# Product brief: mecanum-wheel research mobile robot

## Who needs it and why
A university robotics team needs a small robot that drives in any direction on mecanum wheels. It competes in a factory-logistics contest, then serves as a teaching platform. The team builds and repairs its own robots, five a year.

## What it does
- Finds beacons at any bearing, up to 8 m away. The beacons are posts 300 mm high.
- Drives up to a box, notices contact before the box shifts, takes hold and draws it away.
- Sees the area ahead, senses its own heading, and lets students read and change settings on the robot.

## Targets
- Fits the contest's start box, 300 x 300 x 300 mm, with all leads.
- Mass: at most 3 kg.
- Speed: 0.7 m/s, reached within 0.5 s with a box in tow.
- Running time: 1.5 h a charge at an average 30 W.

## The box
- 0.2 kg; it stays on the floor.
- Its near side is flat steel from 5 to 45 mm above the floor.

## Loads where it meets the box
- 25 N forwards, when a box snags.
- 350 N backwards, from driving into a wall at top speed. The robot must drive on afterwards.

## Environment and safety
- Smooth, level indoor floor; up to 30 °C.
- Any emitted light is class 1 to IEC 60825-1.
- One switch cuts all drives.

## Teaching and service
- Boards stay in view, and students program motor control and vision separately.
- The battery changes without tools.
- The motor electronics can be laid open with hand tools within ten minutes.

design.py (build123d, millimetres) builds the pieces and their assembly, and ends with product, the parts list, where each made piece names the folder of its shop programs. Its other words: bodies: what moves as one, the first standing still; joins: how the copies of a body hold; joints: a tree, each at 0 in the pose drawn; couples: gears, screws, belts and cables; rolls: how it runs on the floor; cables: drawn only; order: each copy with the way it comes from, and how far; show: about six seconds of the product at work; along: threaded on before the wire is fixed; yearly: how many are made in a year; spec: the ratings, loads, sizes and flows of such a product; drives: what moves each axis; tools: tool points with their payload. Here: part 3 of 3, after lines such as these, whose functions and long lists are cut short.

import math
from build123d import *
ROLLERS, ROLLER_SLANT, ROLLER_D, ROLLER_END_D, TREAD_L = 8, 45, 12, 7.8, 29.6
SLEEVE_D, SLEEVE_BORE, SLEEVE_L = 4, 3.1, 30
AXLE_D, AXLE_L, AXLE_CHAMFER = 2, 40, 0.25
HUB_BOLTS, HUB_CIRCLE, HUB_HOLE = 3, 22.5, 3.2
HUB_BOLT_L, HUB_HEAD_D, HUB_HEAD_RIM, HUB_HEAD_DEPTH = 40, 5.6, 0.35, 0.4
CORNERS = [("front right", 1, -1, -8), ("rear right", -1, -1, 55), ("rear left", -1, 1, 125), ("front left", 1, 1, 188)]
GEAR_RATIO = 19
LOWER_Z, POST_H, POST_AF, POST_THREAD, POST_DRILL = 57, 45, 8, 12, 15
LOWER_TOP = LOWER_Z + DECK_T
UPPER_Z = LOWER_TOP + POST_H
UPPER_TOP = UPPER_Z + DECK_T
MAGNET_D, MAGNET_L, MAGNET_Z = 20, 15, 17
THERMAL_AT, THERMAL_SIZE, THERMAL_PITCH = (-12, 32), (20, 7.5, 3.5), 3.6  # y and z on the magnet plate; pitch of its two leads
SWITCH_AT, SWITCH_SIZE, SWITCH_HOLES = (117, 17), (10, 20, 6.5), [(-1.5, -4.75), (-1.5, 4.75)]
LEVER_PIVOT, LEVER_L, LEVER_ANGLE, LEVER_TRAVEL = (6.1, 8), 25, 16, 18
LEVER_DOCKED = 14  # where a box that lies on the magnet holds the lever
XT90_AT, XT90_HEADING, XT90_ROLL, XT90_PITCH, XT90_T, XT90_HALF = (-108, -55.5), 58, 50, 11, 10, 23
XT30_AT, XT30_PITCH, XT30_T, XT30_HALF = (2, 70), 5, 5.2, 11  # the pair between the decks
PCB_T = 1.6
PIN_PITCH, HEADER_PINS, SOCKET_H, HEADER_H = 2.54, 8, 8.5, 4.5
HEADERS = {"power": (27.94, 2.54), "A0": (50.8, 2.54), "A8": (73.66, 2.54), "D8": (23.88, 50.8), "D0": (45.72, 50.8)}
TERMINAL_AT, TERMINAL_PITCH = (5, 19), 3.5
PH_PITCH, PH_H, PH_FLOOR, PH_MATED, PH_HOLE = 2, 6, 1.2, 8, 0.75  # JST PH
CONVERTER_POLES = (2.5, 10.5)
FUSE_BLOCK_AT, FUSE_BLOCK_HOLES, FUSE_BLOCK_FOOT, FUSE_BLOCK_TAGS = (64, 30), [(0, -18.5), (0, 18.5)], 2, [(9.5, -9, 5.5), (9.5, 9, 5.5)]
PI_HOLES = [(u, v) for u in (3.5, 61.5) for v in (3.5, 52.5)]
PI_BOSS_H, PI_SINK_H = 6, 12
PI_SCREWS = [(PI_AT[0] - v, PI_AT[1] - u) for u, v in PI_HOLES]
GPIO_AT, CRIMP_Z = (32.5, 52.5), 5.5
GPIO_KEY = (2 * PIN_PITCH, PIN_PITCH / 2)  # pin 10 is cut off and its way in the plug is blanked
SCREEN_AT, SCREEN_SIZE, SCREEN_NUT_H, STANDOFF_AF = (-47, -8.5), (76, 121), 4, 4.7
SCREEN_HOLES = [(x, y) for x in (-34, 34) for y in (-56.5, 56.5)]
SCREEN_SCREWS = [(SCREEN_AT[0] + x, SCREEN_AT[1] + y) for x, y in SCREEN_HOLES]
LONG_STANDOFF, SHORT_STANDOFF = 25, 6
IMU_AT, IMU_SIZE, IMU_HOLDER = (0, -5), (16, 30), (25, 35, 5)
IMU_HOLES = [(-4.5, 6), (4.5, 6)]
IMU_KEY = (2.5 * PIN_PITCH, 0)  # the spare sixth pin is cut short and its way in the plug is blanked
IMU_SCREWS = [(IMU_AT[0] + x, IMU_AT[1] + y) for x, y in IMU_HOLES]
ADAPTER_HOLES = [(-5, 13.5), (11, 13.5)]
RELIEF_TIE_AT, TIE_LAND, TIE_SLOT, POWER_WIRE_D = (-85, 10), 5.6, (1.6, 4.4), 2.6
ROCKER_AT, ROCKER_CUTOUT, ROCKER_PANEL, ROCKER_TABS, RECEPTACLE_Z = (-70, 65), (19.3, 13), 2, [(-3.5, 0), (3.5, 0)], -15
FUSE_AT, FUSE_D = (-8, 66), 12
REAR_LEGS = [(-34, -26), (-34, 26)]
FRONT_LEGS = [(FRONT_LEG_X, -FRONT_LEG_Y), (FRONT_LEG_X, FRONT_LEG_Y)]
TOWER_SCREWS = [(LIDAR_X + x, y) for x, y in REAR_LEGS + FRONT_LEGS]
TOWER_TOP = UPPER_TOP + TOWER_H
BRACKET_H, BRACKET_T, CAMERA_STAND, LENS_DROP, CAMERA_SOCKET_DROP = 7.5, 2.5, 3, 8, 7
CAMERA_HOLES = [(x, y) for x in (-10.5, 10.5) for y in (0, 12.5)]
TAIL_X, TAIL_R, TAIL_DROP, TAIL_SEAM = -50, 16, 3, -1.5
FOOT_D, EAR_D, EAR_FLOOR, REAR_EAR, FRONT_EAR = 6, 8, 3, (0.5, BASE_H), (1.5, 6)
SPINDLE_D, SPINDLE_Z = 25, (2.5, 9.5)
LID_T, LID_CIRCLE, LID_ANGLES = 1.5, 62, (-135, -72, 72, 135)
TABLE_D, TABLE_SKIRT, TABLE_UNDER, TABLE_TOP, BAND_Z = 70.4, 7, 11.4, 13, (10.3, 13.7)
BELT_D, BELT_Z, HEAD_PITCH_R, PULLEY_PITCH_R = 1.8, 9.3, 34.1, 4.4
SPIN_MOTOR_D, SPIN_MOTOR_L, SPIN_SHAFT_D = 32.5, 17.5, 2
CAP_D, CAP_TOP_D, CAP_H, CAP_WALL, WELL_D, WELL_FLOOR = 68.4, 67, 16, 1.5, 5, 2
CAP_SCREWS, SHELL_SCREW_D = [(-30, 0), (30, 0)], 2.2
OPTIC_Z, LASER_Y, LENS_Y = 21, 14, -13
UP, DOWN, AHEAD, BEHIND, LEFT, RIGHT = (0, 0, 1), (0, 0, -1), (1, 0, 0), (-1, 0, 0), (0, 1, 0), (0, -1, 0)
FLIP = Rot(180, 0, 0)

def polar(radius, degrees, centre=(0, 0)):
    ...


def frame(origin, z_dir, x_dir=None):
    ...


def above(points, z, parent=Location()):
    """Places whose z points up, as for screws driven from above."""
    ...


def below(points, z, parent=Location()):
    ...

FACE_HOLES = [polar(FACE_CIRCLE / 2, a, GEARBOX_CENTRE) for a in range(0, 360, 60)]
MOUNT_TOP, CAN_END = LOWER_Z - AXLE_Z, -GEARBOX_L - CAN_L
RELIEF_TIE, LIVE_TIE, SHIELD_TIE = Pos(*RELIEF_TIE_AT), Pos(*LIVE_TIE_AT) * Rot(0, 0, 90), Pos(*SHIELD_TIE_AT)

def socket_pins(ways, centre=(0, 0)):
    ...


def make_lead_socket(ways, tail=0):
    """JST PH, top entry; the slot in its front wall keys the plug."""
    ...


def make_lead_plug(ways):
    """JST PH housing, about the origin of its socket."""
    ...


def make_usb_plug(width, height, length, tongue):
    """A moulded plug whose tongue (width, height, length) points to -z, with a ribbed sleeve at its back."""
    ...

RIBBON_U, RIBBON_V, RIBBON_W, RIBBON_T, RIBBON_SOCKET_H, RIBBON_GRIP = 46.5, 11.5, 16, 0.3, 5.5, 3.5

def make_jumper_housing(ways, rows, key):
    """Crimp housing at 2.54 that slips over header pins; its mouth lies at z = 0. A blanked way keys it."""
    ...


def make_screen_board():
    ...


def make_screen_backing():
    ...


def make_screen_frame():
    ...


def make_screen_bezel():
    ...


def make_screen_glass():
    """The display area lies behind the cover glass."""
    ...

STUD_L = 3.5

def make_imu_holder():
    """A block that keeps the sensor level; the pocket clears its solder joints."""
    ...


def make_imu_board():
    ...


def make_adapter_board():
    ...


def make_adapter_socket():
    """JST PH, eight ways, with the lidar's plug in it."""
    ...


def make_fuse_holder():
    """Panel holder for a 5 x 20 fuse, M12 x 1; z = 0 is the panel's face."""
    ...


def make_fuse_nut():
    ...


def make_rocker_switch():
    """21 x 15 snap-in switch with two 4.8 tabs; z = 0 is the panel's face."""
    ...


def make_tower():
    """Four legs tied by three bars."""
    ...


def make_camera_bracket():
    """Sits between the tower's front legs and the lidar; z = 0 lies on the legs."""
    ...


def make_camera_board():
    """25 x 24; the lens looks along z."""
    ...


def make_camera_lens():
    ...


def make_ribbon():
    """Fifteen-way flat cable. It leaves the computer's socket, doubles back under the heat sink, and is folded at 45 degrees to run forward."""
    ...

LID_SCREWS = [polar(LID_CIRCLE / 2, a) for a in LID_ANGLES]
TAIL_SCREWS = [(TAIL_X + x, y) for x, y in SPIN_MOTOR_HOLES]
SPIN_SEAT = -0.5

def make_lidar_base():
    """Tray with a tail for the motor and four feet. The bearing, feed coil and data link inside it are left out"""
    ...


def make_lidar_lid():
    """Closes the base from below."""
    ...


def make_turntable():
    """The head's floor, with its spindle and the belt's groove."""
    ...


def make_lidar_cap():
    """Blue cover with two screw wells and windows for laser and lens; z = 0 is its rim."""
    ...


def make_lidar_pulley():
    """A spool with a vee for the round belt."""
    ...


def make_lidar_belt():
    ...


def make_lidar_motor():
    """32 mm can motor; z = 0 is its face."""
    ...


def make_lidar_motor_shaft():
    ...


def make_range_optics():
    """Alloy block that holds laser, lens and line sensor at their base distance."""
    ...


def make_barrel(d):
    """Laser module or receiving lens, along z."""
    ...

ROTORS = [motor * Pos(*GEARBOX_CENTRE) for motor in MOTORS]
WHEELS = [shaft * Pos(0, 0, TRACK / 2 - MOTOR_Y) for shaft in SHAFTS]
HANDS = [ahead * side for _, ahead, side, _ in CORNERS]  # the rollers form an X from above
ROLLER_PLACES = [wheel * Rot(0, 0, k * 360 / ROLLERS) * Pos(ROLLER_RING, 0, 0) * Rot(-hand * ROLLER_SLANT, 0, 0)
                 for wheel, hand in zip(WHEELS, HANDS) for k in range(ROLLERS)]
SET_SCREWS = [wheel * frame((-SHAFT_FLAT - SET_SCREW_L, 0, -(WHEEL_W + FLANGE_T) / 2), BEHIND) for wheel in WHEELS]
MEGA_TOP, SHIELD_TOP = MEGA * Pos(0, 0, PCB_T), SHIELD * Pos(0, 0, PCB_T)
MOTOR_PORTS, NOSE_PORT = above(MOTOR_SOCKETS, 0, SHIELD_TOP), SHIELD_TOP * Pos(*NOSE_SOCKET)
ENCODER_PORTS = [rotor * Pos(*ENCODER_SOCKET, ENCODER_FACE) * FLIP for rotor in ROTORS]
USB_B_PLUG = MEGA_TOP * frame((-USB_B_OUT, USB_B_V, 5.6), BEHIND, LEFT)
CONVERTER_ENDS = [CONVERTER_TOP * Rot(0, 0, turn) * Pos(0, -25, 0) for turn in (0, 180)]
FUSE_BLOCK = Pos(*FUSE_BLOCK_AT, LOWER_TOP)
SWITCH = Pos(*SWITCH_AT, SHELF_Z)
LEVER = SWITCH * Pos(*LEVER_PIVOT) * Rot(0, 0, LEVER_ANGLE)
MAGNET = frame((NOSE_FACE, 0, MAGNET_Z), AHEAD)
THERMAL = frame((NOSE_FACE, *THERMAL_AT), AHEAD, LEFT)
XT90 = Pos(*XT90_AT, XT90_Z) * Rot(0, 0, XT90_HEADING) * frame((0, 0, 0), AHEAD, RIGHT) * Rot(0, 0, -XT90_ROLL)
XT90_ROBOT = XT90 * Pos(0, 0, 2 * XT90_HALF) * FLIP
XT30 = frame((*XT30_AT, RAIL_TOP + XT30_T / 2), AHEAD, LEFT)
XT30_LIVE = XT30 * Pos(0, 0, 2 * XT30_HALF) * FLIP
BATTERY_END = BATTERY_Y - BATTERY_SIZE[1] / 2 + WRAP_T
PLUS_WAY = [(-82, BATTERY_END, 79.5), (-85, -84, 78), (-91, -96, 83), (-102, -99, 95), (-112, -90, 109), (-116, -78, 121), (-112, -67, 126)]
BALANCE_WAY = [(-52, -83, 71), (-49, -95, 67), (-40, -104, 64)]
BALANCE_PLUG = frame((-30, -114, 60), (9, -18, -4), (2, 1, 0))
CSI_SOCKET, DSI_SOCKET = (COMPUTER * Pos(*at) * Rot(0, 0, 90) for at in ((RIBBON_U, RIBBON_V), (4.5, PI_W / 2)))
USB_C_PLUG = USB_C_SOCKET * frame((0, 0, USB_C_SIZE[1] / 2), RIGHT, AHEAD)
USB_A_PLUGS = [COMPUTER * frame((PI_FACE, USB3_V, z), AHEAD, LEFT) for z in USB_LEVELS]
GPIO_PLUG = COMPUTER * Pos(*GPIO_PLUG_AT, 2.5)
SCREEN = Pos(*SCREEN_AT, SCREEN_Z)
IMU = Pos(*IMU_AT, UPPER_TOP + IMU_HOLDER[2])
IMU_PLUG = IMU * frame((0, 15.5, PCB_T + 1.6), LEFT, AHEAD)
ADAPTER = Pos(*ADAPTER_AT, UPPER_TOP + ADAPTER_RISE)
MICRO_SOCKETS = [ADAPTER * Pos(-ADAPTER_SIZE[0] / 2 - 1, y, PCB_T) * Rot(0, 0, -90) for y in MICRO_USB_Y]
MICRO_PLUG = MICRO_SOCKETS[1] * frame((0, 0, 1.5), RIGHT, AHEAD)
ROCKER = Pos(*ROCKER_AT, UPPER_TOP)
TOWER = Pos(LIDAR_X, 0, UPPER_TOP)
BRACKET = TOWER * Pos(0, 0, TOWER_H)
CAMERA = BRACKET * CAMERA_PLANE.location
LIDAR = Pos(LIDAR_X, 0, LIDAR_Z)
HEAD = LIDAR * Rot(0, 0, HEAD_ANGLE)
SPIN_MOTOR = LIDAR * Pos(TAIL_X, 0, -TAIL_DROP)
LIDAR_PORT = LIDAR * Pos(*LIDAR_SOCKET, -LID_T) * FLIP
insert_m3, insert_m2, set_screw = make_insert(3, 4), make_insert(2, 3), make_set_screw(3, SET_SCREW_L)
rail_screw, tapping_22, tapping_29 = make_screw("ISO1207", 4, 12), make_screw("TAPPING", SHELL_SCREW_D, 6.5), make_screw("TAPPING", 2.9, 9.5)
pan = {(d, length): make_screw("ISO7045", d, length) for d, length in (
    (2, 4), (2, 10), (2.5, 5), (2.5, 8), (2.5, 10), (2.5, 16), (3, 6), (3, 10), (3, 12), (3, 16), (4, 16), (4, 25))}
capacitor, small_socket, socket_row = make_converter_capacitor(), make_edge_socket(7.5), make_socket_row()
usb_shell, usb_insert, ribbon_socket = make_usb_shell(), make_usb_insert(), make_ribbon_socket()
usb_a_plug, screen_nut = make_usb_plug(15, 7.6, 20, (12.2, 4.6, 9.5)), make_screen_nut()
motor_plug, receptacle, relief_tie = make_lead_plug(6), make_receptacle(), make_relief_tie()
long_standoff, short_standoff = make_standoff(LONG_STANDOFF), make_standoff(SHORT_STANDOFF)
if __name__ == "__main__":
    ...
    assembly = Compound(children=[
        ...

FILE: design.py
        *[place * pan[2.5, 16] for place in below(PI_SCREWS, UPPER_Z)],  # Computer screw
        *[place * usb_a_plug for place in USB_A_PLUGS],  # USB A plug
        GPIO_PLUG * make_jumper_housing(5, 2, GPIO_KEY),  # Header plug-1
        SCREEN * make_screen_board(),  # Screen board-1
        *[place * screen_nut for place in above(SCREEN_HOLES, 0, SCREEN)],  # Screen nut
        SCREEN * make_screen_backing(),  # Screen backing-1
        SCREEN * make_screen_frame(),  # Screen frame-1
        SCREEN * make_screen_bezel(),  # Screen bezel-1
        SCREEN * make_screen_glass(),  # Screen glass-1
        *[place * long_standoff for place in above(SCREEN_SCREWS, UPPER_TOP)],  # Long standoff
        *[place * Rot(0, 0, 25) * short_standoff for place in above(SCREEN_SCREWS, UPPER_TOP + LONG_STANDOFF)],  # Short standoff
        *[place * pan[2.5, 10] for place in below(SCREEN_SCREWS, UPPER_Z)],  # Screen screw
        Pos(*IMU_AT, UPPER_TOP) * make_imu_holder(),  # Sensor holder-1
        IMU * make_imu_board(),  # Inertial sensor-1
        IMU_PLUG * make_jumper_housing(6, 1, IMU_KEY),  # Sensor plug-1
        *[place * insert_m3 for place in above(IMU_SCREWS, UPPER_TOP) + above(ADAPTER_HOLES, 0, ADAPTER)],  # Upper deck insert
        *[place * pan[3, 10] for place in above(IMU_HOLES, PCB_T, IMU)],  # Sensor screw
        ADAPTER * make_adapter_board(),  # Adapter board-1
        ADAPTER * make_adapter_socket(),  # Adapter socket-1
        *[place * small_socket for place in MICRO_SOCKETS],  # Micro USB socket
        *[place * pan[3, 6] for place in above(ADAPTER_HOLES, PCB_T, ADAPTER)],  # Adapter screw
        MICRO_PLUG * make_usb_plug(10, 6.6, 14, (6.5, 2, 4.8)),  # Micro USB plug-1
        ROCKER * make_rocker_switch(),  # Main switch-1
        *[place * receptacle for place in above(ROCKER_TABS, 0, ROCKER)],  # Receptacle
        Pos(0, 0, UPPER_Z) * RELIEF_TIE * relief_tie,  # Relief tie-1
        Pos(0, 0, UPPER_Z - POWER_WIRE_D) * LIVE_TIE * relief_tie,  # Relief tie-2
        Pos(0, 0, LOWER_Z) * SHIELD_TIE * relief_tie,  # Relief tie-3
        Pos(*FUSE_AT, UPPER_TOP) * make_fuse_holder(),  # Fuse holder-1
        Pos(*FUSE_AT, UPPER_Z) * FLIP * make_fuse_nut(),  # Fuse nut-1
        TOWER * make_tower(),  # Tower-1
        *[place * insert_m3 for place in below(TOWER_SCREWS, UPPER_TOP) + above(TOWER_SCREWS, TOWER_TOP)],  # Tower insert
        *[place * pan[3, 10] for place in below(TOWER_SCREWS, UPPER_Z)],  # Tower screw
        BRACKET * make_camera_bracket(),  # Camera bracket-1
        *[place * insert_m2 for place in below(CAMERA_HOLES, 0, CAMERA)],  # Camera insert
        CAMERA * make_camera_board(),  # Camera board-1
        CAMERA * Pos(0, -CAMERA_SOCKET_DROP, -1) * FLIP * ribbon_socket,  # Camera socket-1
        CAMERA * make_camera_lens(),  # Camera lens-1
        *[place * pan[2, 4] for place in below(CAMERA_HOLES, -1, CAMERA)],  # Camera screw
        Location() * make_ribbon(),  # Camera ribbon-1
        LIDAR * make_lidar_base(),  # Lidar base-1
        *[place * pan[3, 16] for place in above(REAR_LEGS + FRONT_LEGS, EAR_FLOOR, LIDAR)],  # Lidar screw
        LIDAR * make_lidar_lid(),  # Lidar lid-1
        *[place * tapping_22 for place in below(LID_SCREWS, -LID_T, LIDAR)],  # Lid screw
        LIDAR_PORT * make_lead_socket(8),  # Lidar socket-1
        LIDAR_PORT * make_lead_plug(8),  # Lidar plug-1
        HEAD * make_turntable(),  # Turntable-1
        HEAD * make_range_optics(),  # Range optics-1
        HEAD * frame((17, LASER_Y, OPTIC_Z), AHEAD) * make_barrel(6),  # Laser-1
        HEAD * frame((17, LENS_Y, OPTIC_Z), AHEAD) * make_barrel(8),  # Receiving lens-1
        HEAD * Pos(0, 0, TABLE_TOP) * make_lidar_cap(),  # Lidar cap-1
        *[place * tapping_22 for place in above(CAP_SCREWS, TABLE_TOP + WELL_FLOOR, HEAD)],  # Cap screw

        SPIN_MOTOR * make_lidar_motor(),  # Lidar motor-1
        SPIN_MOTOR * make_lidar_motor_shaft(),  # Lidar motor shaft-1
        *[place * pan[2.5, 5] for place in above(TAIL_SCREWS, SPIN_SEAT, LIDAR)],  # Lidar motor screw
        LIDAR * Pos(TAIL_X, 0, 0) * make_lidar_pulley(),  # Lidar pulley-1
        LIDAR * Pos(0, 0, BELT_Z) * make_lidar_belt(),  # Lidar belt-1
    ])


# ---------------------------------------------------------------- product
def copies(name, count, first=1):
    return [f"{name}-{k}" for k in range(first, first + count)]


def point(place, *local):
    return [round(v, 3) for v in (place * Pos(*local)).position]


def way_of(place, local=UP):
    return [round(v, 6) for v in (place * Pos(*local)).position - place.position]


def back(way):
    return [-v for v in way]


def thread(d, pitch, start, end, male=False):
    return {"male": male, "d": d, "pitch": pitch, "from": list(start), "to": list(end)}


def made(name, material, finish, **more):
    return {name: {"folder": name.lower().replace(" ", "_").replace("-", "_"), "material": material, "finish": finish, **more}}


def unit(bought, *parts):
    """A bought unit: (name, finish, material, grams) for each of its parts, and what else is to be said of it."""
    return {p[0]: {"bought": bought, "finish": p[1], "material": p[2], "grams": p[3], **(p[4] if len(p) > 4 else {})} for p in parts}


def put(names, way=UP, travel=40, **more):
    return {"put": [names] if isinstance(names, str) else names, "from": list(way), "travel": travel, **more}


def group(name, steps, way=UP, travel=40):
    """Built aside, then put in as one."""
    return [{"group": name, "steps": steps}, put("@" + name, way, travel)]


def firsts(*names):
    return [name + "-1" for name in names]


GEARMOTOR = ["Gearbox", "Output shaft", "Motor can", "Motor rotor", "Encoder board", "Encoder disc", "Encoder socket"]
ARDUINO = [*firsts("Arduino board", "Arduino USB socket", "Barrel jack", "Microcontroller"), *copies("Socket row", 6)]
CONVERTER_PARTS = [*firsts("Converter board", "Converter trimmer", "Converter choke"), *copies("Converter sink", 2), *copies("Converter terminal", 2),
                   *copies("Terminal screw", 4), *copies("Converter capacitor", 4)]
COMPUTER_PARTS = [*firsts("Computer board", "Processor", "GPIO header", "Audio jack", "Network shell", "Network insert", "Card slot", "USB C socket"),
                  *copies("Ribbon socket", 2), *copies("USB shell", 2), *copies("USB insert", 2), *copies("Edge socket", 2)]
SCREEN_PARTS = [*firsts("Screen board", "Screen backing", "Screen frame", "Screen bezel", "Screen glass"), *copies("Screen nut", 4)]
ADAPTER_PARTS = [*firsts("Adapter board", "Adapter socket"), *copies("Micro USB socket", 2)]
SHIELD_SOCKETS, SHIELD_PLUGS = copies("Lead socket", 4) + firsts("Nose socket"), copies("Lead plug", 4) + firsts("Nose plug")
HEAD_PARTS = [*firsts("Turntable", "Lidar cap", "Range optics", "Laser", "Receiving lens"), *copies("Cap screw", 2)]
LIDAR_PARTS = [*firsts("Lidar base", "Lidar lid", "Lidar socket", "Lidar motor", "Lidar motor shaft", "Lidar pulley", "Lidar belt"), *copies("Lid screw", 4),
               *copies("Lidar motor screw", 2), *HEAD_PARTS]
NOSE_PARTS = firsts("Microswitch", "Switch button", "Switch lever", "Lever roller")
BLACK, BLUE, PALE = "black plastic", "#35359a plastic", "#e4e2de plastic"

PIECES = {
    **made("Lower deck", "PETG", BLACK), **made("Upper deck", "PETG", BLACK), **made("Tower", "PETG", BLACK),
    **made("Camera bracket", "PETG", BLACK), **made("Sensor holder", "PETG", BLACK),
    **made("Motor mount", "PETG", BLACK), **made("Nose bracket", "PETG", BLACK), **made("Board holder", "PETG", "clear"),
    **made("Post", "acetal (POM)", BLACK, threads=[thread(4, 0.7, (0, 0, 0), (0, 0, POST_THREAD)), thread(4, 0.7, (0, 0, POST_H), (0, 0, POST_H - POST_THREAD))]),
    **made("Right rail", "aluminium 6063-T6", "aluminium"), **made("Left rail", "aluminium 6063-T6", "aluminium"),
    **made("Front rail", "aluminium 6063-T6", "aluminium"), **made("Rear rail", "aluminium 6063-T6", "aluminium"),
    **made("Right-hand plate", "aluminium 5052-H32", "aluminium"), **made("Left-hand plate", "aluminium 5052-H32", "aluminium"),
    **made("Wheel centre", "acetal (POM)", "white plastic"), **made("Coupling", "aluminium 6061-T6", "aluminium"),
    **made("Roller", "rubber NR", "black rubber"), **made("Roller sleeve", "brass C360", "brass"), **made("Roller spacer", "stainless steel 304", "stainless steel"),
    **made("Motor shield", "FR4", "#1c3f8f plastic"),
    **made("Magnet plate", "aluminium 5052-H32", "aluminium"),
    # Set screws and motor screws carry a nylon locking patch, which their standards don't name
    **{name: {"bought": standard} for standard, names in {
        "ISO7045 M2x4": ["Camera screw"], "ISO7045 M2x10": ["Switch screw"], "ROD M2x40": ["Roller axle"],
        "ISO7045 M2.5x8": ["Heat sink screw"], "ISO7045 M2.5x10": ["Screen screw"], "ISO7045 M2.5x16": ["Computer screw"],
        "ISO7045 M3x6": ["Holder screw", "Adapter screw", "Fuse block screw"], "ISO7045 M3x10": ["Sensor screw", "Tower screw"], "ISO7045 M3x12": ["Converter screw"],
        "ISO7045 M3x16": ["Lidar screw"], "ISO7380 M3x25": ["Nose screw"], "ISO7045 M4x16": ["Rear post screw", "Magnet screw"],
        "ISO7045 M4x25": ["Front post screw"], "ISO4762 M3x6": ["Motor screw"], "ISO7380 M3x6": ["End rail screw"],
        "ISO10642 M3x10": ["Mount screw"], "ISO4026 M3x12": ["Set screw"], "ISO10511 M2": ["Axle nut"], "ISO10511 M3": ["Hub nut", "Nose nut"], "ISO10511 M4": ["Rail nut"],
        "ISO7089 M3": ["Nose washer"], "NYLON M3": ["Converter washer"],
        "INSERT M2x3": ["Switch insert", "Camera insert"],
        "INSERT M3x4": ["Lower deck insert", "Upper deck insert", "Mount insert", "Tower insert"],
        "TAPPING 2.9x9.5": ["Arduino screw"]}.items() for name in names},
    **unit("countersunk screw ISO 7046 M4 x 16", ("Deck screw", "zinc steel", "steel", 1.6, {"threads": [thread(4, 0.7, (0, 0, -2.2), (0, 0, -16), True)]})),
    **unit("countersunk screw DIN 965 M3 x 40", ("Hub bolt", "zinc steel", "steel", 1.9, {"threads": [thread(3, 0.5, (0, 0, -1.7), (0, 0, -HUB_BOLT_L), True)]})),
    **unit("cheese head screw ISO 1207 M4 x 12", ("Rail screw", "zinc steel", "steel", 1.7, {"threads": [thread(4, 0.7, (0, 0, 0), (0, 0, -12), True)]})),
    **unit("shim washer DIN 988 3 x 6 x 0.3", ("Roller washer", "steel", "steel", 0.05)),
    **unit("37 mm DC motor 12 V 2 A stall with 19:1 spur gearbox and Hall encoder",
           ("Gearbox", "zinc steel", "steel", 72, {"threads": [thread(3, 0.5, (x, y, 0), (x, y, -5)) for x, y in FACE_HOLES]}),
           ("Output shaft", "steel", "steel", 9), ("Motor can", "zinc steel", "steel", 52), ("Motor rotor", "copper", "steel", 28),
           ("Encoder board", "#1f6b3a plastic", "FR4", 4), ("Encoder disc", "#303030 plastic", "ferrite", 2), ("Encoder socket", "white plastic", "PA6", 0.3)),
    **unit("holding electromagnet 20 x 15, 12 V 3 W 25 N", ("Electromagnet", "zinc steel", "steel", 25, {"threads": [thread(4, 0.7, (0, 0, 0), (0, 0, 8))]})),
    **unit("thermal switch 20 x 7.5 x 3.5, opens at 50 degrees, 5 A", ("Thermal switch", "white plastic", "PBT", 2)),
    **unit("microswitch 1 A with sprung roller lever, light action: 0.16 N at the roller", ("Microswitch", BLACK, "PBT", 2), ("Switch button", "red plastic", "PBT", 0.1),
           ("Switch lever", "stainless steel", "steel", 0.5), ("Lever roller", "red plastic", "PBT", 0.1)),
    **unit("hook-and-loop tape 30 x 100, self-adhesive", ("Battery pad", "black fabric", "fabric", 3)),
    # Its own circuit guards it behind the shield's cut-off. It is charged off the robot through its main leads, by a balance charger that also takes the balance plug
    **unit("lithium-polymer battery 3S 11.1 V 4.5 Ah with built-in 10 A protection circuit", ("Battery cells", "#c4c6ca plastic", "lithium polymer", 315),
           ("Battery wrap", BLACK, "PVC", 12)),
    **unit("XT90 socket 40 A", ("Battery plug", "#e0a030 plastic", "PA6", 8)),
    **unit("XT90 plug 40 A", ("Power plug", "#e0a030 plastic", "PA6", 8)),
    **unit("XT30 socket 15 A", ("Switch lead plug", "#e0a030 plastic", "PA6", 1)), **unit("XT30 plug 15 A", ("Shield lead plug", "#e0a030 plastic", "PA6", 1)),
    **unit("balance plug JST XH 4-way with grip", ("Balance plug", PALE, "PA6", 2)),
    **unit("white flag label", ("Battery tag", PALE, "PET", 0.2, {"flexible": True})),
    **unit("orange flag label", ("Balance tag", "#c8782a plastic", "PET", 0.2, {"flexible": True})),
    **unit("cable tie 3.6", ("Cable tie", PALE, "PA6", 0.3)),
    **unit("Arduino Mega 2560 board 5 V 0.5 W", ("Arduino board", "#14504e plastic", "FR4", 18), ("Socket row", BLACK, "PBT", 1.5),
           ("Barrel jack", BLACK, "PBT", 2), ("Microcontroller", BLACK, "epoxy", 1), ("Arduino USB socket", "nickel", "steel", 4)),
    **unit("pin header 1 x 8, 2.54, 3 A", ("Pin header", BLACK, "PBT", 0.6)),
    **unit("JST PH socket, 6 ways 2 A", ("Lead socket", "white plastic", "PA6", 0.3)), **unit("JST PH plug, 6 ways 2 A", ("Lead plug", "white plastic", "PA6", 0.3)),
    **unit("JST PH socket, 4 ways 2 A", ("Nose socket", "white plastic", "PA6", 0.2)), **unit("JST PH plug, 4 ways 2 A", ("Nose plug", "white plastic", "PA6", 0.2)),
    **unit("JST PH plug, 8 ways 2 A", ("Lidar plug", "white plastic", "PA6", 0.4)),
    **unit("USB B plug of a USB 2 cable", ("USB B plug", BLACK, "PVC", 8)),
    **unit("USB A plug of a USB 2 cable", ("USB A plug", BLACK, "PVC", 7)),
    **unit("micro USB plug of a USB 2 cable", ("Micro USB plug", BLACK, "PVC", 3)),
    **unit("USB C plug of a two-wire supply lead, 5 V 5 A", ("USB C plug", BLACK, "PVC", 4)),
    **unit("covered fuse block with fuse 5 x 20, 3.15 A", ("Fuse block", BLACK, "PA6", 5)),
    **unit("nylon spacer 6 x 3.2 x 4", ("Converter spacer", BLACK, "PA6", 0.1)),
    **unit("step-down converter module XL4016, 12 V to 5.2 V 8 A", ("Converter board", "#27458f plastic", "FR4", 10),
           ("Converter sink", "aluminium", "aluminium", 10), ("Converter terminal", BLACK, "PBT", 3), ("Terminal screw", "nickel", "steel", 0.6),
           ("Converter trimmer", "#2a55c0 plastic", "PBT", 1), ("Converter capacitor", "#202018 plastic", "aluminium", 3), ("Converter choke", "copper", "copper", 16)),
    **unit("Raspberry Pi 4 computer 5 V 7 W", ("Computer board", "#3f9a58 plastic", "FR4", 17), ("Processor", "nickel", "copper", 3),
           ("GPIO header", BLACK, "PBT", 3), ("Audio jack", BLACK, "PBT", 1), ("Ribbon socket", BLACK, "PBT", 0.5),
           ("Network shell", "nickel", "steel", 3), ("Network insert", BLACK, "PBT", 3),
           ("USB shell", "nickel", "steel", 3), ("USB insert", BLACK, "PBT", 2), ("Edge socket", "nickel", "steel", 0.5), ("Card slot", "nickel", "steel", 0.3),
           ("USB C socket", "nickel", "steel", 0.5)),
    **unit("microSD card", ("Memory card", BLACK, "epoxy", 0.25)),
    **unit("heat sink case for Raspberry Pi 4, processor side",
           ("Lower heat sink", "black paint", "aluminium", 42, {"threads": [thread(2.5, 0.45, (u, v, 0), (u, v, PI_SINK_H)) for u, v in PI_HOLES]}),
           ("Processor pad", "grey rubber", "silicone", 0.3)),
    **unit("heat sink case for Raspberry Pi 4, finned back", ("Upper heat sink", "black paint", "aluminium", 55), ("Back pad", "grey rubber", "silicone", 2)),
    **unit("crimp housing 2 x 5, 2.54, with keying plug", ("Header plug", BLACK, "PBT", 1)),
    **unit("crimp housing 1 x 6, 2.54, with keying plug", ("Sensor plug", BLACK, "PBT", 0.6)),
    **unit("5 inch DSI touch screen 800 x 480, 3.3 V 1.2 W", ("Screen board", "#2b3160 plastic", "FR4", 32), ("Screen backing", BLACK, "ABS", 6),
           ("Screen frame", "aluminium", "steel", 55), ("Screen bezel", BLACK, "glass", 20), ("Screen glass", "#8c8c8a paint", "glass", 20),
           ("Screen nut", "nickel", "steel", 0.6, {"threads": [thread(2.5, 0.45, (0, 0, -SCREEN_NUT_H), (0, 0, 0))]})),
    **{name: {"bought": f"brass hexagon standoff M2.5 x {length}, male and female", "finish": "brass", "material": "brass", "grams": grams,
              "threads": [thread(2.5, 0.45, (0, 0, 0), (0, 0, min(length - 1.5, 7))), thread(2.5, 0.45, (0, 0, length), (0, 0, length + STUD_L), True)]}
       for name, length, grams in (("Long standoff", LONG_STANDOFF, 3.8), ("Short standoff", SHORT_STANDOFF, 0.9))},
    **unit("inertial sensor module, I2C, 3.3 V 0.02 W", ("Inertial sensor", "#2f4390 plastic", "FR4", 3)),
    **unit("lidar USB adapter board with motor driver, 5 V", ("Adapter board", "#2a2a28 plastic", "FR4", 5), ("Adapter socket", "white plastic", "PA6", 1),
           ("Micro USB socket", "nickel", "steel", 0.4)),
    **unit("snap-in rocker switch 10 A", ("Main switch", BLACK, "PA6", 4)),
    **unit("insulated flag receptacle 4.8, 15 A", ("Receptacle", "red plastic", "PA6", 0.6)),
    **unit("black cable tie 3.6", ("Relief tie", BLACK, "PA6", 0.3, {"flexible": True})),
    **unit("panel fuse holder with fuse 5 x 20, 10 A", ("Fuse holder", BLACK, "bakelite", 7, {"threads": [thread(FUSE_D, 1, (0, 0, 0), (0, 0, -10), True)]})),
    **unit("panel nut M12 x 1", ("Fuse nut", BLACK, "PA6", 0.5, {"threads": [thread(FUSE_D, 1, (0, 0, 0), (0, 0, 3))]})),
    **unit("camera module 8 MP, CSI, 3.3 V 0.8 W", ("Camera board", "#1f6b3a plastic", "FR4", 2), ("Camera lens", "#606468 plastic", "PC", 1),
           ("Camera socket", BLACK, "PBT", 0.5)),
    **unit("flat flexible cable, 15 ways", ("Camera ribbon", PALE, "PET", 1.2, {"flexible": True})),
    # Sold complete and calibrated, 180 g; a coil pair feeds its head and light carries the data back, without contacts
    **unit("360 degree laser scanner, class 1, 0.12 to 10 m, 6 to 12 turns a second, with DC motor and belt, 5 V 2.5 W",
           ("Lidar base", BLACK, "ABS", 55), ("Lidar lid", BLACK, "ABS", 10), ("Lid screw", "blackened steel", "steel", 0.25), ("Lidar socket", "white plastic", "PA6", 0.4),
           ("Turntable", BLUE, "ABS", 38), ("Lidar cap", BLUE, "ABS", 14), ("Cap screw", "blackened steel", "steel", 0.25),
           ("Range optics", "dark grey paint", "aluminium", 12), ("Laser", "brass", "brass", 2), ("Receiving lens", BLACK, "PC", 2),
           ("Lidar motor", "#b4b8b8 paint", "steel", 42), ("Lidar motor shaft", "steel", "steel", 1), ("Lidar motor screw", "blackened steel", "steel", 0.35),
           ("Lidar pulley", BLUE, "acetal (POM)", 0.7), ("Lidar belt", "#d8d8d4 plastic", "TPU", 0.7)),
}

BODIES, JOINTS, COUPLES, DRIVES, JOINS, WHEEL_STEPS, DRIVE_STEPS = {"frame": []}, [], [], [], [], [], []
for n, ((corner, _, side, _), wheel, hand) in enumerate(zip(CORNERS, WHEELS, HANDS), 1):
    out, name, first = (0, side, 0), corner + " wheel", (n - 1) * ROLLERS + 1
    plates = copies("Right-hand plate" if hand > 0 else "Left-hand plate", 2, 2 * HANDS[:n - 1].count(hand) + 1)
    bolts, nuts = copies("Hub bolt", HUB_BOLTS, (n - 1) * HUB_BOLTS + 1), copies("Hub nut", HUB_BOLTS, (n - 1) * HUB_BOLTS + 1)
    BODIES[name] = [f"Output shaft-{n}", f"Coupling-{n}", f"Set screw-{n}", f"Wheel centre-{n}", *plates, *bolts, *nuts, *copies("Roller axle", ROLLERS, first),
                    *copies("Roller spacer", ROLLERS, first), *copies("Roller washer", 2 * ROLLERS, 2 * first - 1), *copies("Axle nut", 2 * ROLLERS, 2 * first - 1)]
    BODIES[corner + " rotor"] = [f"Motor rotor-{n}", f"Encoder disc-{n}"]
    JOINTS += [{"name": name, "type": "hinge", "on": "frame", "moves": name, "at": point(wheel), "axis": LEFT},
               {"name": corner + " rotor", "type": "hinge", "on": "frame", "moves": corner + " rotor", "at": point(ROTORS[n - 1], 0, 0, CAN_END), "axis": LEFT}]
    COUPLES.append({"follows": corner + " rotor", "drive": name, "ratio": GEAR_RATIO, "between": [f"Motor rotor-{n}", f"Output shaft-{n}"], "unit": True})
    DRIVES.append({"joint": name, "by": [f"Motor can-{n}", f"Motor rotor-{n}"], "rated": 0.076, "peak": 0.21, "speed": 2840, "brake": False})  # 0.6 A; at the 1.5 A limit
    steps = [put(f"Wheel centre-{n}"), put(plates[0], out), put(plates[1], back(out)), put(f"Coupling-{n}", back(out)), put(bolts, back(out), 50),
             put(nuts, out, 10)]
    for k in range(first, first + ROLLERS):
        place = ROLLER_PLACES[k - 1]
        BODIES[f"roller {k}"] = [f"Roller-{k}", f"Roller sleeve-{k}"]
        JOINTS.append({"name": f"roller {k}", "type": "hinge", "on": name, "moves": f"roller {k}", "at": point(place), "axis": way_of(place)})
        JOINS.append([f"Roller-{k}", f"Roller sleeve-{k}", "overmould"])
        steps += [*group(f"roller {k}", [put(f"Roller sleeve-{k}"), put(f"Roller-{k}", way_of(place), SLEEVE_L + 1), put(f"Roller spacer-{k}", way_of(place), SLEEVE_L + 2),
                                         put(f"Roller washer-{2 * k - 1}", way_of(place), 2), put(f"Roller washer-{2 * k}", way_of(place, DOWN), 2)], way_of(place, AHEAD), 15),
                  put(f"Roller axle-{k}", way_of(place), AXLE_L + 2), put(f"Axle nut-{2 * k - 1}", way_of(place), 5),
                  put(f"Axle nut-{2 * k}", way_of(place, DOWN), 5)]
    WHEEL_STEPS += [*group(name, steps, out), put(f"Set screw-{n}", way_of(SET_SCREWS[n - 1]), 15)]
    inserts = copies("Mount insert", 4, 4 * n - 3)
    JOINS += [[insert, f"Motor mount-{n}", "press"] for insert in inserts]  # knurled and melted in
    DRIVE_STEPS += group(corner + " drive", [put(f"Motor mount-{n}"), put(inserts, UP, 8), put([f"{part}-{n}" for part in GEARMOTOR], back(out), 60),
                                             put(copies("Motor screw", 4, 4 * n - 3), out, 12), put(f"Lead plug-{n + 4}", back(out), 8)], DOWN)
    DRIVE_STEPS.append(put(copies("Mount screw", 4, 4 * n - 3), UP, 15))

BODIES["lidar head"] = HEAD_PARTS
BODIES["lidar pulley"] = firsts("Lidar pulley", "Lidar motor shaft")
BODIES["contact lever"] = firsts("Switch lever", "Lever roller", "Switch button")
JOINTS += [
    {"name": "lidar head", "type": "hinge", "on": "frame", "moves": "lidar head", "at": point(LIDAR, 0, 0, sum(SPINDLE_Z) / 2), "axis": UP},
    {"name": "lidar pulley", "type": "hinge", "on": "frame", "moves": "lidar pulley", "at": point(SPIN_MOTOR), "axis": UP},
    {"name": "contact lever", "type": "hinge", "on": "frame", "moves": "contact lever", "at": point(LEVER, 0, 0, 3), "axis": DOWN, "range": [0, LEVER_TRAVEL],
     "holds_by": "load"},  # the box pushes it in and the switch's own spring brings it back
]
COUPLES.append({"follows": "lidar pulley", "drive": "lidar head", "between": firsts("Lidar pulley", "Turntable"), "belt": "Lidar belt-1"})
DRIVES.append({"joint": "lidar head", "by": firsts("Lidar motor", "Lidar motor shaft"), "rated": 0.01, "peak": 0.03, "speed": 2520, "brake": False})
JOINS += [
    # The inserts are knurled and melted in
    *[[insert, host + "-1", "press"] for host, name, count in (
        ("Lower deck", "Lower deck insert", 11), ("Upper deck", "Upper deck insert", 4), ("Tower", "Tower insert", 8),
        ("Nose bracket", "Switch insert", 2), ("Camera bracket", "Camera insert", 4)) for insert in copies(name, count)],
    *[[header, other, how] for header, row in zip(copies("Pin header", len(HEADERS)), copies("Socket row", len(HEADERS)))
      for other, how in (("Motor shield-1", "solder"), (row, "press"))],
    *[[plug, "USB insert-1", "press"] for plug in copies("USB A plug", 2)],
    ["USB B plug-1", "Arduino USB socket-1", "press"], ["Micro USB plug-1", "Micro USB socket-2", "press"], ["USB C plug-1", "USB C socket-1", "press"],
    ["Switch lead plug-1", "Shield lead plug-1", "press"], ["Lidar plug-1", "Lidar socket-1", "press"],
    ["Header plug-1", "GPIO header-1", "press"], ["Sensor plug-1", "Inertial sensor-1", "press"], ["Memory card-1", "Card slot-1", "press"],
    ["Battery plug-1", "Power plug-1", "press"], ["Main switch-1", "Upper deck-1", "snap"], ["Relief tie-1", "Upper deck-1", "tie"],
    ["Relief tie-2", "Upper deck-1", "tie"], ["Relief tie-3", "Lower deck-1", "tie"],
    *[[receptacle, "Main switch-1", "press"] for receptacle in copies("Receptacle", 2)],
    ["Camera ribbon-1", "Ribbon socket-1", "press"], ["Camera ribbon-1", "Camera socket-1", "press"],  # each socket's slide wedges it
    *[[socket, "Adapter board-1", "solder"] for socket in copies("Micro USB socket", 2)],
    *[[part, "Arduino board-1", "solder"] for part in ARDUINO[1:]],
    *[[socket, "Motor shield-1", "solder"] for socket in SHIELD_SOCKETS],
    *[[socket, board, "solder"] for socket, board in zip(copies("Encoder socket", 4), copies("Encoder board", 4))],
    *[[plug, socket, "press"] for plug, socket in zip(SHIELD_PLUGS + copies("Lead plug", 4, 5), SHIELD_SOCKETS + copies("Encoder socket", 4))],
    ["Screen glass-1", "Screen bezel-1", "glue"], ["Screen bezel-1", "Screen frame-1", "glue"],
    ["Battery pad-1", "Lower deck-1", "glue"], ["Battery pad-1", "Battery wrap-1", "glue"],  # two tapes that part for a change of battery
    ["Thermal switch-1", "Magnet plate-1", "glue"],  # heat-conducting
]

UPPER_STEPS = [
    put("Upper deck-1"), put(copies("Upper deck insert", 4), UP, 8), put("Main switch-1", UP, 25), put(copies("Receptacle", 2), DOWN, 8),
    put("Fuse holder-1", UP, 30), put("Fuse nut-1", DOWN, 25), {"put": copies("Relief tie", 2), "in_place": "tied"},
    put("Sensor holder-1"), put("Inertial sensor-1"), put(copies("Sensor screw", 2), UP, 15), put("Sensor plug-1", LEFT, 12),
    put(ADAPTER_PARTS), put(copies("Adapter screw", 2), UP, 10), put("Micro USB plug-1", BEHIND, 8),
    # The ribbon is locked in its socket on the bench; the heat sink's open slot then passes over it
    *group("computer", [put(COMPUTER_PARTS), put("Camera ribbon-1", DOWN, 8), put(firsts("Lower heat sink", "Processor pad"), DOWN, 20),
                        put(firsts("Upper heat sink", "Back pad"), UP, 20), put(copies("Heat sink screw", 4), UP, 15), put("Header plug-1", DOWN, 15)]),
    put(copies("Computer screw", 4), DOWN, 20),
    *group("tower", [put("Tower-1"), put(copies("Tower insert", 4), DOWN, 8), put(copies("Tower insert", 4, 5), UP, 8)]), put(copies("Tower screw", 4), DOWN, 15),
    *group("camera", [put("Camera bracket-1"), put(copies("Camera insert", 4), BEHIND, 8),
                      put(firsts("Camera board", "Camera lens", "Camera socket"), BEHIND, 15), put(copies("Camera screw", 4), BEHIND, 8)]),
    *group("lidar", [put(LIDAR_PARTS), put("Lidar plug-1", DOWN, 8)]), put(copies("Lidar screw", 4), UP, 22),
    put(copies("Post", 4), DOWN, 10), put(copies("Deck screw", 4), UP, 20),
    *group("screen", [put(SCREEN_PARTS), put(copies("Short standoff", 4), DOWN, 8), put(copies("Long standoff", 4), DOWN, 8)]),
    put(copies("Screen screw", 4), DOWN, 15),
    put(copies("USB A plug", 2), RIGHT, 15), put("Memory card-1", LEFT, 15),
]
ORDER = [
    put("Lower deck-1"), put(copies("Lower deck insert", 11), UP, 8),
    *DRIVE_STEPS,
    *group("nose", [put("Nose bracket-1"), put(copies("Switch insert", 2), UP, 6), put("Magnet plate-1", AHEAD, 20), put("Electromagnet-1", AHEAD, 20),
                    put("Magnet screw-1", BEHIND, 35), put("Thermal switch-1", AHEAD, 20), put(NOSE_PARTS, AHEAD, 20), put(copies("Switch screw", 2), UP, 15)], AHEAD, 45),
    put(firsts("Right rail", "Left rail", "Front rail", "Rear rail"), UP, 20), put(copies("Rail screw", 4), UP, 15), put(copies("Rail nut", 4), DOWN, 10),
    put(copies("End rail screw", 3), UP, 10),
    put(copies("Nose screw", 2), UP, 30), put(copies("Nose washer", 2), DOWN, 10), put(copies("Nose nut", 2), DOWN, 10),
    put("Board holder-1"), put(copies("Holder screw", 2), UP, 15), put(ARDUINO), put(copies("Arduino screw", 3), UP, 20),
    *group("shield", [put("Motor shield-1"), put(copies("Pin header", len(HEADERS)), DOWN, 10), put(SHIELD_SOCKETS, UP, 8)]),
    put(SHIELD_PLUGS, UP, 8),
    put(copies("Converter spacer", 4), UP, 10), put(CONVERTER_PARTS), put(copies("Converter washer", 4), UP, 30), put(copies("Converter screw", 4), UP, 40),
    # Every screw terminal is wired now, with the upper deck off; only plugs join the two decks
    put("Fuse block-1"), put(copies("Fuse block screw", 2), UP, 15), put("Shield lead plug-1", UP, 20), {"put": ["Relief tie-3"], "in_place": "tied"},
    *WHEEL_STEPS,
    put("Battery pad-1"), put(firsts("Battery cells", "Battery wrap")),
    *group("upper stack", UPPER_STEPS, UP, 60), put(copies("Front post screw", 2), DOWN, 30), put(copies("Rear post screw", 2), DOWN, 20),
    put("Switch lead plug-1", AHEAD, 8), {"put": ["USB C plug-1"], "path": [[12, 0, 0], [0, 70, 0]]}, put("USB B plug-1", RIGHT, 15),
    put("Power plug-1", BEHIND, 30), put("Battery plug-1", way_of(XT90, DOWN), 12), put("Balance plug-1", RIGHT, 20),
    {"put": firsts("Battery tag", "Balance tag", "Cable tie"), "in_place": "tied"},
]


def cable(d, colour, *points, start=None, end=None, body="frame"):
    """A cable through points, leaving and arriving in the directions given."""
    spots = [Vector(*p) for p in points]
    ways = [(spots[min(k + 1, len(spots) - 1)] - p).normalized() if k == 0 else (p - spots[k - 1]).normalized() + (spots[k + 1] - p).normalized() if k < len(spots) - 1
            else p - spots[k - 1] for k, p in enumerate(spots)]
    ways[0], ways[-1] = Vector(*start) if start else ways[0], Vector(*end) if end else ways[-1]
    return {"d": d, "finish": colour + " plastic", "through": [[body, [round(v, 2) for v in p], [round(v, 3) for v in w.normalized()]] for p, w in zip(spots, ways)]}


def loom(d, colours, starts, points, ends, start, end, straight=(0, 0)):
    """Wires that run side by side from their own pins to their own pins; straight: how far each end lies in its housing."""
    spots = [Vector(*p) for p in (starts[0], *points, ends[0])]
    across, wires = Vector(1, 1, 1), [[] for _ in colours]
    for before, here, after in zip(spots, spots[1:], spots[2:]):
        along = (after - before).normalized()
        across = (across - along * across.dot(along)).normalized()
        for k, wire in enumerate(wires):
            wire.append(here + across.rotate(Axis((0, 0, 0), along), k * 360 / len(colours)) * (0.55 * d / math.sin(math.pi / len(colours))))
    for first, wire, last in zip(starts, wires, ends):
        wire[:0] = [Vector(*first) + Vector(*start) * part * straight[0] for part in (0.5, 1) if straight[0]]
        wire += [Vector(*last) - Vector(*end) * part * straight[1] for part in (1, 0.5) if straight[1]]
    return [cable(d, colour, first, *wire, last, start=start, end=end) for colour, first, wire, last in zip(colours, starts, wires, ends)]


def pins(place, centre, pitch, count, along=AHEAD):
    return [point(place, *(Vector(*centre) + Vector(*along) * pitch * (k - (count - 1) / 2))) for k in range(count)]


def plug_wires(port, ways):
    return [point(port, u, v, PH_MATED) for u, v in socket_pins(ways)]


def tied_way(side):
    """A power lead's way under the tie and down through the deck."""
    x, z = RELIEF_TIE_AT[0] + side * (POWER_WIRE_D / 2 + 0.05), UPPER_TOP + POWER_WIRE_D / 2
    return [(x, 7, z), (x, 12, z), (x, 17, z), (x, 22.5, 111), (x, 25, 105)]


def through_tie(tie, z, side):
    """A power lead's straight run through one of the XT30 pair's ties."""
    return [point(tie, side * (POWER_WIRE_D / 2 + 0.05), y, z) for y in (5, 0, -5)]


def receptacle_way(tab):
    return [point(ROCKER, ROCKER_TABS[tab][0], y, RECEPTACLE_Z) for y in (-11, -7, -2.4)]


TERMINAL = pins(SHIELD_TOP, (TERMINAL_AT[0] - 3.8, TERMINAL_AT[1], 3), TERMINAL_PITCH, 4, LEFT)  # battery -, battery +, converter +, converter -
CONVERTER_IN, CONVERTER_OUT = ([point(end, x, -2.8, 7.3) for x in CONVERTER_POLES] for end in CONVERTER_ENDS)
GPIO_SIGNALS = pins(GPIO_PLUG, (0, -PIN_PITCH / 2, CRIMP_Z + 0.5), PIN_PITCH, 5)
MOTOR_COLOURS = ["red", "black", "yellow", "white", "blue", "#505050"]
MOTOR_WAYS = [
    [(4, -28, 102), (-5, -29, 99), (-10, -29, 86), (-11, -29, 66), (-10, -28, 52), (2, -20, 42), (35, -10, 34), (62, -6, 27)],
    [(6, -12, 101), (-6, -24, 102), (-12, -37, 88), (-11, -39, 66), (-10, -40, 48), (-8, -41, 31), (-14, -41, 22), (-22, -39, 25), (-27, -30, 37),
     (-42, -12, 37), (-62, -6, 27)],
    [(6, 17, 101), (-5, 22, 99), (-11, 28, 86), (-11, 29, 66), (-13, 28, 52), (-24, 20, 42), (-45, 10, 34), (-62, 6, 27)],
    [(6, 34, 101), (-5, 37, 99), (-11, 39, 86), (-11, 39, 66), (-10, 38, 52), (2, 26, 42), (35, 10, 34), (62, 6, 27)],
]
NOSE_WAY = [(42, 36, 102), (62, 31, 97), (80, 30, 84), (87, 32, 68), (89, 32, 57), (96, 32, 46), (104, 32, 39), (113, 33, 34)]
NOSE_WIRES = plug_wires(NOSE_PORT, 4)  # magnet +, magnet -, switch, ground
MAGNET_WAY = [(111.5, 29, 39.5), (115, 22, 42), (115, 0, 44), (115, -20, 44), (115, -30, 39)]  # across the front of the magnet plate
THERMAL_LEADS = [point(THERMAL, -THERMAL_SIZE[0] / 2, side * THERMAL_PITCH / 2, THERMAL_SIZE[2] / 2) for side in (1, -1)]
SUPPLY_WAY = [(62, 22, 99), (53, 20, 103.5), (48, 19.5, 109), (44, 18, 118), (35, 16.5, 125), (24, 16.8, 128.4)]
FUSE_IN, FUSE_OUT = (point(FUSE_BLOCK, *tag) for tag in FUSE_BLOCK_TAGS)
LIVE_PLUS, LIVE_MINUS = (through_tie(LIVE_TIE, UPPER_Z - POWER_WIRE_D / 2, side) for side in (1, -1))
SHIELD_PLUS, SHIELD_MINUS = (through_tie(SHIELD_TIE, LOWER_TOP + POWER_WIRE_D / 2, side) for side in (-1, 1))

# Rail 11.1 V (12.6 V full), 7.6 A at most: battery, XT90 pair, 10 A fuse, main switch, XT30 pair, the shield's terminal. The switch cuts all drives.
#   The shield's cut-off parts every load from the battery under 9.8 V, and closes again over 10.9 V.
#   The solder joints of both fuse holders have shrink sleeves, which are left out
#   Four wheel motors, 0.6 A rated: four DRV8871 on the shield, which limit at 1.5 A, each with a 0.6 A resettable fuse in the red wire of its six-wire lead.
#   The leads run pin to pin, in the order of the encoder's socket: motor +, ground, A, B, 5 V, motor -.
#   Electromagnet, 0.25 A for as long as it carries: the shield's 0.5 A resettable fuse, transistor and flyback diode, red and black wire of the nose plug.
#   The thermal switch sits in the red wire.
#   Converter, 1.3 A in: the shield's terminal, red and black wire.
# Rail 5 V, 0.1 A: the shield's regulator feeds the four encoders, whose A and B reach the Arduino's A8 to A15.
#   Contact switch: the Arduino's A2 and ground, yellow and white wire of the nose plug.
# Rail 5.2 V, 2.5 A: the converter, trimmed with no load, feeds the computer's USB C inlet through the 3.15 A fuse and a twin lead.
#   Arduino, 0.1 A, and lidar adapter, 0.5 A: the two USB cables. The adapter's seven wires feed and read the lidar, which drives its own motor.
# Rail 3.3 V, 0.7 A, from the computer: screen and camera by their ribbons, inertial sensor by four wires.
CABLES = [
    cable(5.5, "red", *PLUS_WAY, point(XT90, XT90_PITCH / 2), start=RIGHT, end=way_of(XT90)),
    cable(5.5, "black", (-82, BATTERY_END, 73.5), (-87, -81, 72), (-99, -89, 76), (-113, -91, 90), (-124, -85, 105), (-124, -74, 116), (-117, -63, 118),
          point(XT90, -XT90_PITCH / 2), start=RIGHT, end=way_of(XT90)),
    *loom(1.5, ["red", "black", "black", "black"], pins(Pos(-52, BATTERY_END, 75), (0, 0, 0), -1.6, 4, UP), BALANCE_WAY,
          pins(BALANCE_PLUG, (0, 0, 0), 2.5, 4), start=RIGHT, end=way_of(BALANCE_PLUG)),
    cable(POWER_WIRE_D, "red", point(XT90_ROBOT, XT90_PITCH / 2), (-78, -9, 123.5), (-81, -1, 117), *tied_way(1), (-78, 29, 98), (-50, 38, 96), (-25, 50, 86),
          (-14, 62, 83), (FUSE_AT[0] - 1.5, FUSE_AT[1], UPPER_TOP - 25), start=way_of(XT90)),
    cable(POWER_WIRE_D, "red", (FUSE_AT[0] - 5.5, FUSE_AT[1], UPPER_TOP - 17), (-20, 58, 96), (-40, 49, 98), (-58, 46, 98), *receptacle_way(1), end=LEFT),
    cable(POWER_WIRE_D, "red", *receptacle_way(0)[::-1], (-68, 42, 102), (-45, 42, 103), (-15, 50, 103), (3, 58, 105), *LIVE_PLUS, (34, 66, 96), (38, 72.5, 76), (32, 72.5, 67),
          point(XT30_LIVE, XT30_PITCH / 2), start=RIGHT, end=BEHIND),
    cable(POWER_WIRE_D, "black", point(XT90_ROBOT, -XT90_PITCH / 2), (-84, -7, 116), (-86, 1, 114), *tied_way(-1), (-81, 30, 95), (-66, 32, 94), (-45, 34, 99),
          (-15, 46.5, 103), (4, 55, 105), *LIVE_MINUS, (34, 62, 96), (38, 67.5, 76), (32, 67.5, 67), point(XT30_LIVE, -XT30_PITCH / 2), start=way_of(XT90), end=BEHIND),
    cable(POWER_WIRE_D, "red", point(XT30, XT30_PITCH / 2), (-6, 71, 68), (-15, 65.5, 69), (-22.5, 57.5, 65.5), *SHIELD_PLUS, (-26, 31, 68), (-31, 10, 89),
          (-24, -20, 98), (-14, -46, 94), (4, -55, 91), (20, -59, 92), (32, -54, 92.6), TERMINAL[1], start=BEHIND, end=LEFT),
    cable(POWER_WIRE_D, "black", point(XT30, -XT30_PITCH / 2), (-5, 66, 67.5), (-13, 62, 67.5), (-19.5, 56.5, 65), *SHIELD_MINUS, (-23, 31, 67.5), (-28.5, 9, 85.5),
          (-26, -14, 93), (-22, -34, 93), (-12, -50, 97), (6, -58, 95), (24, -62, 95), (36, -55, 93), TERMINAL[0], start=BEHIND, end=LEFT),
    cable(2, "red", TERMINAL[2], (34, -52, 96), (45, -56, 99), (62, -56, 99), (74, -57, 96), (78, -62, 88), (84, -66, 81), (92, -64, 77), CONVERTER_IN[1],
          start=RIGHT, end=LEFT),
    cable(2, "black", TERMINAL[3], (30, -52, 98), (44, -54, 102), (62, -54, 101.5), (72, -56, 95), (76, -61, 87), (80, -64, 80), (85, -61, 76.6),
          CONVERTER_IN[0], start=RIGHT, end=LEFT),
    cable(2, "red", CONVERTER_OUT[0], (81, 9, 75.5), (80.5, 17, 70), FUSE_IN, start=LEFT, end=BEHIND),
    cable(2, "black", FUSE_OUT, (80, 39, 72), (77, 37, 85), *[(x, y + 1, z) for x, y, z in SUPPLY_WAY], point(USB_C_PLUG, -1, 0, 32), start=AHEAD, end=BEHIND),
    cable(2, "black", CONVERTER_OUT[1], (72.5, 9, 79), (70, 17, 90), *[(x, y - 1, z) for x, y, z in SUPPLY_WAY], point(USB_C_PLUG, 1, 0, 32), start=LEFT, end=BEHIND),
    *[wire for port, way, encoder_port in zip(MOTOR_PORTS, MOTOR_WAYS, ENCODER_PORTS) for wire in loom(
        1.2, MOTOR_COLOURS, plug_wires(port, 6), way, plug_wires(encoder_port, 6), start=UP, end=way_of(encoder_port, DOWN))],
    *loom(1.2, ["black", "red"], [NOSE_WIRES[1], NOSE_WIRES[0]], [(x, y - 1.5, z) for x, y, z in NOSE_WAY[:-1]] + MAGNET_WAY,
          [(116.5, -MAGNET_D / 2, MAGNET_Z), THERMAL_LEADS[0]], start=UP, end=LEFT),
    cable(1.2, "red", THERMAL_LEADS[1], (114, -29, 23.5), (115, -MAGNET_D / 2, MAGNET_Z), start=RIGHT, end=LEFT),
    *loom(1.2, ["yellow", "white"], NOSE_WIRES[2:], [(x, y + 1.5, z) for x, y, z in NOSE_WAY] + [(119, 40, 30), (120, 38, 26)],
          [point(SWITCH, x, SWITCH_SIZE[1] / 2 + 3.5, 3) for x in (2, -3)], start=UP, end=RIGHT),
    cable(4, "black", point(USB_A_PLUGS[0], 0, 0, 29), (-38, -101, 125), (-24, -103, 123), (-13, -91, 122.5), (-7.5, -72, 124), (-3, -50, 127), (3, -28, 125.5),
          (12, -9, 123), (22, 3, 119), point(MICRO_PLUG, 0, 0, 23), start=RIGHT, end=AHEAD),
    cable(4, "black", point(USB_A_PLUGS[1], 0, 0, 29), (-40, -103, 116.5), (-27, -105, 115), (-15, -90, 115), (-6, -65, 115), (4, -39, 115), (18, -21, 115),
          (32, -10, 115), (42, -8, 109.5), (52, -10, 104), (64, -22, 103), (69, -42, 103), (69, -62, 100), (65, -77, 94), (57, -90, 89),
          (45, -100, 85), (30, -103, 82), (18, -97, 81), point(USB_B_PLUG, 0, 0, 34), start=RIGHT, end=LEFT),
    *loom(1, ["red", "black", "yellow", "white"], pins(IMU_PLUG, (0, 0, CRIMP_Z), PIN_PITCH, 4),
          [(0, 33, 119.5), (0, 41, 115), (0, 42, 107), (-8, 38, 103.5), (-45, 24, 103.5), (-62, 12, 103), (-68.5, 14, 107)],
          [GPIO_SIGNALS[k] for k in (0, 4, 1, 2)], start=LEFT, end=UP, straight=(10, 10)),

    # The screen's fifteen-way ribbon, drawn by its thickness
    cable(RIBBON_T, "white", point(DSI_SOCKET, 0, 0, RIBBON_SOCKET_H), (-45.5, 27, 120.5), (-45.5, 34, 124), (-46, 43, 136), (-47, 44, 143),
          point(SCREEN, 0, 49, -1.2), start=DOWN, end=RIGHT),
    *loom(1, ["blue", "green", "red", "black", "yellow", "#505050", "#303030"], pins(ADAPTER, (20, -1, PCB_T + 2.4), PH_PITCH, 7, LEFT),
          [(100, 4, 118), (100, 14, 119), (90, 19, 121), (72, 17, 124), (62, 14.5, 133), (59, 14.5, 144)], plug_wires(LIDAR_PORT, 8)[:7], start=AHEAD, end=UP),
    *loom(1, ["red", "black"], pins(LIDAR, (-27, 14, -LID_T), 1.5, 2), [(39, 15, 158), (33, 19, 150), (24, 22, 145), (18, 21, 143.5)],
          [point(SPIN_MOTOR, *polar(SPIN_MOTOR_D / 2, a), -SPIN_MOTOR_L - 3.5) for a in (85, 95)], start=DOWN, end=RIGHT),
]

WHEEL_NAMES = [corner[0] + " wheel" for corner in CORNERS]

product = {
    "name": "Mecanum research robot",
    "yearly": 5,
    "pieces": PIECES,
    "bodies": BODIES,
    "joins": JOINS,
    "joints": JOINTS,
    "couples": COUPLES,
    "drives": DRIVES,
    "tools": [{"on": "Electromagnet-1", "at": point(MAGNET, 0, 0, MAGNET_L), "payload_kg": 0.2}],  # the box is slid over the floor, not lifted
    # With its diagonal pairs opposed it also runs sideways, and with its sides opposed it turns on the spot
    "rolls": {"along": AHEAD, "wheels": [[name, *copies("Roller", ROLLERS, k * ROLLERS + 1)] for k, name in enumerate(WHEEL_NAMES)]},
    "cables": CABLES,
    "order": ORDER,
    "show": [
        {"move": {"lidar head": 360}, "seconds": 1, "steady": True},
        {"move": {"roll": 200, "lidar head": 1080}, "seconds": 2},
        {"move": {"roll": 206, "contact lever": LEVER_DOCKED, "lidar head": 1260}, "seconds": 0.5},
        {"move": {"roll": 0, "lidar head": 1980}, "seconds": 2},
        {"move": {"contact lever": 0, "lidar head": 2160}, "seconds": 0.5},
    ],
    "spec": {"grams": 2900, "volts": 11.1, "watts": 30, "run_hours": 1.5,
             "loads": [{"on": "Electromagnet-1", "newtons": 25, "way": AHEAD, "at": point(MAGNET, 0, 0, MAGNET_L)},
                       {"on": "Electromagnet-1", "newtons": 350, "way": BEHIND, "at": point(MAGNET, 0, 0, MAGNET_L)}]},  # its pull; a wall at top speed
}
